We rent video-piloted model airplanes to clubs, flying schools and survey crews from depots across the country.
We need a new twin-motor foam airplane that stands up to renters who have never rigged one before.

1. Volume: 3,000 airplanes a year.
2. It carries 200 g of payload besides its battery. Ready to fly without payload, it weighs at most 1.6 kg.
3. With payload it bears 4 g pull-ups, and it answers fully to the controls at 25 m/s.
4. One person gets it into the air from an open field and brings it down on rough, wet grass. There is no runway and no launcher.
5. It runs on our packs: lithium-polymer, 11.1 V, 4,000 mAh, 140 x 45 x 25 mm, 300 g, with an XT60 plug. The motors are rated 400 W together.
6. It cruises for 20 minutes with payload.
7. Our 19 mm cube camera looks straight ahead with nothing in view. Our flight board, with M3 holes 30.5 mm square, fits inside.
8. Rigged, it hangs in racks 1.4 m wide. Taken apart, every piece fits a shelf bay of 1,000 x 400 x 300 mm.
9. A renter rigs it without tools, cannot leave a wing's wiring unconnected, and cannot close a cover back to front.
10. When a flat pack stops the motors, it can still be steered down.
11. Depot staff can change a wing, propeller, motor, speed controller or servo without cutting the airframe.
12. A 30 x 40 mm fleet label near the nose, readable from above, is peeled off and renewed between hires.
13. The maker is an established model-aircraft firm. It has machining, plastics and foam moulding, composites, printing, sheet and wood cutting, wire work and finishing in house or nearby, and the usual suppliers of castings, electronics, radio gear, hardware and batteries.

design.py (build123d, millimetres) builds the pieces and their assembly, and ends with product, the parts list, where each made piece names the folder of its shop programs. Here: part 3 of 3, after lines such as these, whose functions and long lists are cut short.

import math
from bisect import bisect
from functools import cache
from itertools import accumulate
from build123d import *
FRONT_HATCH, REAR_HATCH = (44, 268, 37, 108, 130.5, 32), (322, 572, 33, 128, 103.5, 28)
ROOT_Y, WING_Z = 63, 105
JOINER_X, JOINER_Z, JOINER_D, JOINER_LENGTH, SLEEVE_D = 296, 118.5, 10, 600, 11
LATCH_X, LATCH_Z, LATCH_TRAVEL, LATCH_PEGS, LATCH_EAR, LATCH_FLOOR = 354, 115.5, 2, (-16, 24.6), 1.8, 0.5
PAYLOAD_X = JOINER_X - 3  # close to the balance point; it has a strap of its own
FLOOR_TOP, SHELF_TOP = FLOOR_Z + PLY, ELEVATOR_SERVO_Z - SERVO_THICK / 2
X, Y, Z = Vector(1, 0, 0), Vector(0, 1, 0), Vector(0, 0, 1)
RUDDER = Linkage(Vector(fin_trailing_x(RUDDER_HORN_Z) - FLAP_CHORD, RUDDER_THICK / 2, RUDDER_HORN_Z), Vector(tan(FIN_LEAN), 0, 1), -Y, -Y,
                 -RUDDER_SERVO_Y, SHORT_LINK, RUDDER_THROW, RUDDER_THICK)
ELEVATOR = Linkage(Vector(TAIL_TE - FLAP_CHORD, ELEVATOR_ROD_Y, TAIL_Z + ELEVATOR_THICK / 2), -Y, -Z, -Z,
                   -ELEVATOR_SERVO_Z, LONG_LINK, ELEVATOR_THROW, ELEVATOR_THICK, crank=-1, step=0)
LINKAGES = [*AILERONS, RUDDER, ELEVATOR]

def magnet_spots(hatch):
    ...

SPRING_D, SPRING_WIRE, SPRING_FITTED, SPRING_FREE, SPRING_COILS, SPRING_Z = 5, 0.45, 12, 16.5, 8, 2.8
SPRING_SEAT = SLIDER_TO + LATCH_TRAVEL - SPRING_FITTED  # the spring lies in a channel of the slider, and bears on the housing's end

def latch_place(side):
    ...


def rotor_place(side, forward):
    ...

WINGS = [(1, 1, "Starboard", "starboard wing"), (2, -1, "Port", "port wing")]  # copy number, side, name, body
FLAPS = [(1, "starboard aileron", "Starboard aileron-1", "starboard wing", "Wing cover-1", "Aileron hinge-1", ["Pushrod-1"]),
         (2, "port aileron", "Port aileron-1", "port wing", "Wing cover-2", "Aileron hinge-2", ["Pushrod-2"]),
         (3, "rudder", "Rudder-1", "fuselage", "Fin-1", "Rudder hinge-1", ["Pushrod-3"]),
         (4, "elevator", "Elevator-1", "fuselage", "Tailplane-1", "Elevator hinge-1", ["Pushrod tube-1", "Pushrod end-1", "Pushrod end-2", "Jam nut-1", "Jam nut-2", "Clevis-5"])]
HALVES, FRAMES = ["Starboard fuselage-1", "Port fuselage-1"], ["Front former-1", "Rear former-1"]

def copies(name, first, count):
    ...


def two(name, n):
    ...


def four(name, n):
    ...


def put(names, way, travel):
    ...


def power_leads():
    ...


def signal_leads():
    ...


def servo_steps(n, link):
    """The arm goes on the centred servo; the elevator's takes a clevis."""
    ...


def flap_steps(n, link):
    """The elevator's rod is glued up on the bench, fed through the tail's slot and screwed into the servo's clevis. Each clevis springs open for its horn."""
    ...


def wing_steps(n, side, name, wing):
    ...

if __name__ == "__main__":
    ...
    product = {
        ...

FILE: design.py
        "bodies": {
            "fuselage": HALVES,
            "front hatch": ["Front hatch-1", "Nose plate-1", "Hatch pull-1", "Magnet-5", "Magnet-6"],
            "rear hatch": ["Rear hatch-1", "Hatch pull-2", "Magnet-7", "Magnet-8"],
            **{wing: [f"{name} wing-1", f"Carbon strip-{n + 2}", *two("Spar cap", n), *four("Blind nut", n), *four("Mount screw", n), *four("Motor screw", n),
                      *(f"{piece}-{n}" for piece in ("Nacelle pan", "Wing cover", "Root rib", "Sleeve", "Latch pin", "Wing plug", "Firewall", "Motor mount", "Motor stator",
                                                     "Speed controller", "Servo", "Aileron hinge")),
                      *(["Joiner-1"] if side > 0 else [])] for n, side, name, wing in WINGS},
            **{f"{name.lower()} propeller": [f"{name} motor rotor-1", f"{name} propeller-1", f"{name} spinner nut-1"] for n, side, name, wing in WINGS},
            **{f"{name.lower()} latch": [f"Latch slider-{n}", f"Lock plate-{n}"] for n, side, name, wing in WINGS},
            **{body: [flap, f"Horn-{n}", f"Horn plate-{n}"] for n, body, flap, *_ in FLAPS},
            **{f"{body} servo": [f"Servo output-{n}", f"Servo arm-{n}", f"Arm screw-{n}"] for n, body, *_ in FLAPS},
            **{f"{body} rod": [*rod, f"Clevis-{n}"] for n, body, *_, rod in FLAPS},
        },
        "joins": [
            [*HALVES, "glue"],
            *[[piece, half, "glue"] for half in HALVES
              for piece in ("Floor-1", *FRAMES, "Servo shelf-1", "Fin-1", "Tailplane-1", "Carbon strip-1", "Camera-1", "Belly tape-1", *copies("Magnet", 1, 4))],
            *[[piece, frame, "glue"] for frame in FRAMES for piece in ("Floor-1", "Tray-1")],
            *[[insert, "Tray-1", "glue"] for insert in copies("Stack nut", 1, 4)],
            *[[piece, "Floor-1", "glue"] for piece in ("Battery pad-1", "Video transmitter-1", "Receiver-1", "Satellite module-1")],
            ["Servo-4", "Servo shelf-1", "glue"],
            # The straps close by hook and loop
            *[[strap, piece, "tie"] for strap in copies("Strap", 1, 2) for piece in ("Battery-1", "Floor-1")],
            ["Strap-3", "Floor-1", "tie"],  # for the payload
            # The XT60 pair hangs on its leads and lies on the floor; it is lifted out and parted with both hands.
            *[[half, "Floor-1", "rests"] for half in ("Battery socket-1", "Battery plug-1")],
            # The plugs hold by their sprung contacts and are pulled by hand
            ["Battery plug-1", "Battery socket-1", "press"], *[[f"Power plug-{n}", f"Power socket-{n}", "press"] for n in (1, 2)],
            *[[socket, "Power board-1", "solder"] for socket in copies("Power socket", 1, 2)],
            *[[header, "Power board-1", "solder"] for header in copies("Lead plug", 1, 6)],
            ["Joiner-1", "Sleeve-1", "glue"],  # so that it can't be left out
            ["Carbon strip-2", "Tailplane-1", "glue"], ["Servo-3", "Fin-1", "glue"], *[[end, "Pushrod tube-1", "glue"] for end in copies("Pushrod end", 1, 2)],
            *[[piece, "Front hatch-1", "glue"] for piece in ("Nose plate-1", "Hatch pull-1", "Magnet-5", "Magnet-6")],
            *[[piece, "Rear hatch-1", "glue"] for piece in ("Hatch pull-2", "Magnet-7", "Magnet-8")],
            *[join for n, side, name, wing in WINGS for join in (
                [f"Root plate-{n}", HALVES[n - 1], "glue"], [f"Wing socket-{n}", f"Root plate-{n}", "snap"], [f"Latch housing-{n}", f"Latch floor-{n}", "glue"],
                *([piece, f"Root plate-{n}", "glue"] for piece in (f"Latch housing-{n}", f"Latch floor-{n}", "Rear rod-1")),
                *([f"{piece}-{n}", f"Root rib-{n}", "glue"] for piece in ("Latch pin", "Wing plug", "Sleeve")),
                [f"Carbon strip-{n + 2}", f"{name} wing-1", "glue"],
                *([f"{piece}-{n}", f"{name} wing-1", "glue"] for piece in ("Nacelle pan", "Wing cover", "Root rib", "Sleeve", "Latch pin", "Firewall", "Speed controller", "Servo")),
                *([spar_cap, piece, "glue"] for spar_cap in two("Spar cap", n) for piece in (f"{name} wing-1", f"Wing cover-{n}")),
                *([blind, f"Firewall-{n}", "glue"] for blind in four("Blind nut", n)))],
            *[join for n, body, flap, carrier, fixed, hinge, rod in FLAPS for join in (
                [hinge, fixed, "glue"], [hinge, flap, "glue"], [f"Horn-{n}", flap, "glue"], [f"Horn plate-{n}", flap, "glue"], [f"Horn-{n}", f"Horn plate-{n}", "glue"],
                [f"Servo arm-{n}", f"Servo output-{n}", "press"])],
        ],
        "joints": [
            # A hatch's front magnets have north up and its rear ones south, so that it is pushed off if turned end for end.
            # Each hatch is held down by two pairs of magnets, about 16 N
            *[{"name": f"{end} hatch", "type": "slide", "on": "fuselage", "moves": f"{end} hatch", "at": magnet_spots(hatch)[0], "axis": Z, "range": [0, 60], "loose": True}
              for end, hatch in (("front", FRONT_HATCH), ("rear", REAR_HATCH))],
            *[joint for n, side, name, wing in WINGS for latch, propeller in [(f"{name.lower()} latch", f"{name.lower()} propeller")] for joint in (
                {"name": latch, "type": "slide", "on": "fuselage", "moves": latch, "at": latch_place(side).position, "axis": X, "range": [0, LATCH_TRAVEL]},
                {"name": wing, "type": "slide", "on": "fuselage", "moves": wing, "at": [JOINER_X, side * ROOT_Y, JOINER_Z], "axis": Y * side,
                 "range": [0, JOINER_LENGTH / 2 + side * ROOT_Y + 3], "comes_out": True, "after": {latch: LATCH_TRAVEL}, "holds_by": [f"Lock plate-{n}", f"Latch pin-{n}"]},
                {"name": propeller, "type": "hinge", "on": wing, "moves": propeller, "at": rotor_place(side, 10).position, "axis": X * side})],
            *[joint for (n, body, flap, carrier, fixed, hinge, rod), link in zip(FLAPS, LINKAGES) for joint in (
                {"name": f"{body} servo", "type": "hinge", "on": carrier, "moves": f"{body} servo", "at": link.servo.origin, "axis": link.shaft, "range": link.servo_range()},
                {"name": f"{body} rod", "type": "hinge", "on": f"{body} servo", "moves": f"{body} rod", "at": link.tip - link.shaft * link.step, "axis": link.shaft},
                {"name": body, "type": "hinge", "on": carrier, "moves": body, "at": link.hinge, "axis": link.shaft, "range": [-link.throw, link.throw], "flexes": hinge})],
        ],
        "loops": [{"between": [f"{body} rod", body], "at": link.eye, "axis": link.shaft} for (n, body, *_), link in zip(FLAPS, LINKAGES)],
        "stops": [{"joint": f"{name.lower()} latch", "at": end, "between": [f"Latch slider-{n}", f"Latch housing-{n}"]} for n, side, name, wing in WINGS for end in (0, LATCH_TRAVEL)],
        "springs": [{"copy": f"Latch spring-{n}", "from": ["fuselage", (latch_place(side) * Pos(SPRING_SEAT + SPRING_FITTED, 0, SPRING_Z)).position],
                     "to": [f"{name.lower()} latch", (latch_place(side) * Pos(SPRING_SEAT, 0, SPRING_Z)).position]} for n, side, name, wing in WINGS],
        # At full throttle each propeller turns 10,700 rpm on 11.1 V, takes 0.095 N m and 11.5 A, and pulls about 6.5 N; on a full pack, 12,000 rpm, 0.12 N m and 14.3 A.
        # At 25 m/s a fully thrown aileron asks 0.05 N m of its servo, and its hinge tape 0.004 more.
        "drives": [
            *[{"joint": f"{name.lower()} propeller", "by": [f"Motor stator-{n}", f"{name} motor rotor-1"], "rated": 0.1, "peak": 0.12, "speed": 64000} for n, side, name, wing in WINGS],
            *[{"joint": f"{body} servo", "by": [f"Servo-{n}", f"Servo output-{n}"], "rated": 0.07, "peak": 0.2, "speed": 500} for n, body, *_ in FLAPS],
        ],
        "tools": [{"on": "Floor-1", "at": [PAYLOAD_X, 0, FLOOR_TOP], "payload_kg": 0.2}],
        "balances": True,  # it flies; it balances 5 ahead of the joiner, 10% of the chord ahead of the neutral point; the battery slides aft for a load in the nose
        # Rails: 11.1 V, 32 A at most: battery, XT60, 14 AWG pigtail, shunt on the power board; for each wing a 30 A fuse, XT30, 16 AWG pair, wing plug and 30 A controller.
        #        Servos, 5 V, 5 A (1.4 A at work, 4 A with all four stalled): step-down converter behind a 4 A fuse; it feeds the headers.
        #        Electronics, 5 V, 2 A (1 A in flight): a second converter behind a 2 A fuse; it feeds the flight board, whatever the servos draw.
        # Motors (14.3 A each at most): three phase wires from their controllers, which sense the rotors and brake them; throttle by the two-core leads from the outer headers.
        # Servos (0.35 A each at work, own potentiometers): three-core leads from the other four headers, those of the ailerons through the wing plugs.
        # Camera, video transmitter, receiver and satellite module: 5 V, ground and signal from the flight board's four sockets.
        # Stop: throttle cut and failsafe through the receiver; pulling the XT60 isolates everything. The wing plugs part as the wings come off.
        # A flat pack or a shorted controller stops only motors, by the controllers' cut-off or a wing's fuse; radio and servos work on for the glide.
        "cables": [*power_leads(), *signal_leads()],
        "order": [
            {"group": "frame", "steps": [
                {"put": ["Tray-1"]}, put(copies("Stack nut", 1, 4), -Z, 6), put("Front former-1", -X, 10), put("Rear former-1", X, 10),
                put("Floor-1", -Z, 10), put("Battery pad-1", Z, 15)]},
            # All soldering is done on the bench: the XT60's pigtail to the board, with which it goes in, and the XT30 leads to the wing sockets.
            {"group": "board", "steps": [{"put": ["Power board-1"]}, put(copies("Lead plug", 1, 6) + copies("Power socket", 1, 2), Z, 10)]},
            {"group": "elevator rod", "steps": [{"put": ["Pushrod tube-1"]},
                                                *(put(f"{piece}-{n}", ELEVATOR.way * way, 25) for n, way in ((1, -1), (2, 1)) for piece in ("Pushrod end", "Jam nut"))]},
            servo_steps(3, RUDDER), servo_steps(4, ELEVATOR),
            {"group": "fin", "steps": [{"put": ["Fin-1"]}, put("@servo 3", -Y, 20), *flap_steps(3, RUDDER)]},
            {"group": "tailplane", "steps": [{"put": ["Tailplane-1"]}, put("Carbon strip-2", -Z, 10)]},
            *[step for wing in WINGS for step in wing_steps(*wing)],
            {"group": "front hatch", "steps": [{"put": ["Front hatch-1"]}, put(["Nose plate-1", "Hatch pull-1"], Z, 15), put(["Magnet-5", "Magnet-6"], -Z, 8)]},
            {"group": "rear hatch", "steps": [{"put": ["Rear hatch-1"]}, put("Hatch pull-2", Z, 15), put(["Magnet-7", "Magnet-8"], -Z, 8)]},
            {"put": ["Port fuselage-1"]}, put("@frame", Y, 70), put(["Servo shelf-1", "Carbon strip-1"], Y, 70), put("@fin", Y, 40),
            put("@tailplane", Y, 190), put("Starboard fuselage-1", Y, 190), put(copies("Magnet", 1, 4), Z, 40), put("Belly tape-1", -Z, 5),
            put("@latch 1", Y, 45), put("@latch 2", -Y, 45), put("Rear rod-1", Y, 400),
            # The fuselage's boards, camera, radio units and elevator servo go in, and come out, through the hatches.
            {"put": ["@servo 4"], "path": [Z * 3, Y * 8, Z * 90]}, *flap_steps(4, ELEVATOR), {"put": ["Satellite module-1"], "path": [Z * 3, X * -45, Z * 130]},
            put(copies("Short spacer", 1, 4), Z, 70), {"put": ["@board"], "path": [Z * 3, X * 62, Z * 60]}, put(copies("Spacer", 1, 4), Z, 60),
            {"put": ["Flight board-1"], "path": [Z * 12, X * -15, Z * 40]}, put(copies("Stack screw", 1, 4), Z, 70), put(copies("Power plug", 1, 2), Z, 50),
            {"put": ["Camera-1"], "path": [X * 55, Z * 90]},
            {"put": ["Video transmitter-1"], "path": [Z * 3, Y * -15, Z * 120]}, {"put": ["Receiver-1"], "path": [Z * 3, Y * 15, X * 10, Z * 120]},
            *[{**put(f"@{wing}", Y * side, 370), "aside": {f"Latch slider-{n}": X * 1.5, f"Lock plate-{n}": X * 1.5}} for n, side, name, wing in WINGS],
            put(["Starboard propeller-1", "Port propeller-1"], -X, 20), put(["Starboard spinner nut-1", "Port spinner nut-1"], -X, 12),
            {"put": ["Battery-1"], "path": [X * 32, Z * 130]}, {"put": copies("Strap", 1, 3), "in_place": "threaded"},
            {"group": "XT60", "steps": [{"put": ["Battery socket-1"]}, put("Battery plug-1", -Y, 10)]}, put("@XT60", Z, 130), put("@front hatch", Z, 40), put("@rear hatch", Z, 40),
        ],
        "show": [
            {"move": {"starboard aileron servo": 19, "port aileron servo": 19, "starboard propeller": 180, "port propeller": 180}, "seconds": 0.8},
            {"move": {"starboard aileron servo": -19, "port aileron servo": -19, "starboard propeller": 720, "port propeller": 720}, "seconds": 1, "steady": True},
            {"move": {"starboard aileron servo": 0, "port aileron servo": 0, "elevator servo": 30, "starboard propeller": 1440, "port propeller": 1440}, "seconds": 0.9, "steady": True},
            {"move": {"elevator servo": -30, "rudder servo": 40, "starboard propeller": 2340, "port propeller": 2340}, "seconds": 1.1, "steady": True},
            {"move": {"elevator servo": 0, "rudder servo": -40, "starboard propeller": 3240, "port propeller": 3240}, "seconds": 1.1, "steady": True},
            {"move": {"rudder servo": 0, "starboard propeller": 3960, "port propeller": 3960}, "seconds": 1},
        ],
        "carries": [{"on": ["Floor-1"], "newtons": 20}],  # battery and payload at 4 g
        "spec": {"grams": 1245, "size": [865, 1210, 261], "volts": 11.1, "watts": 400},
    }
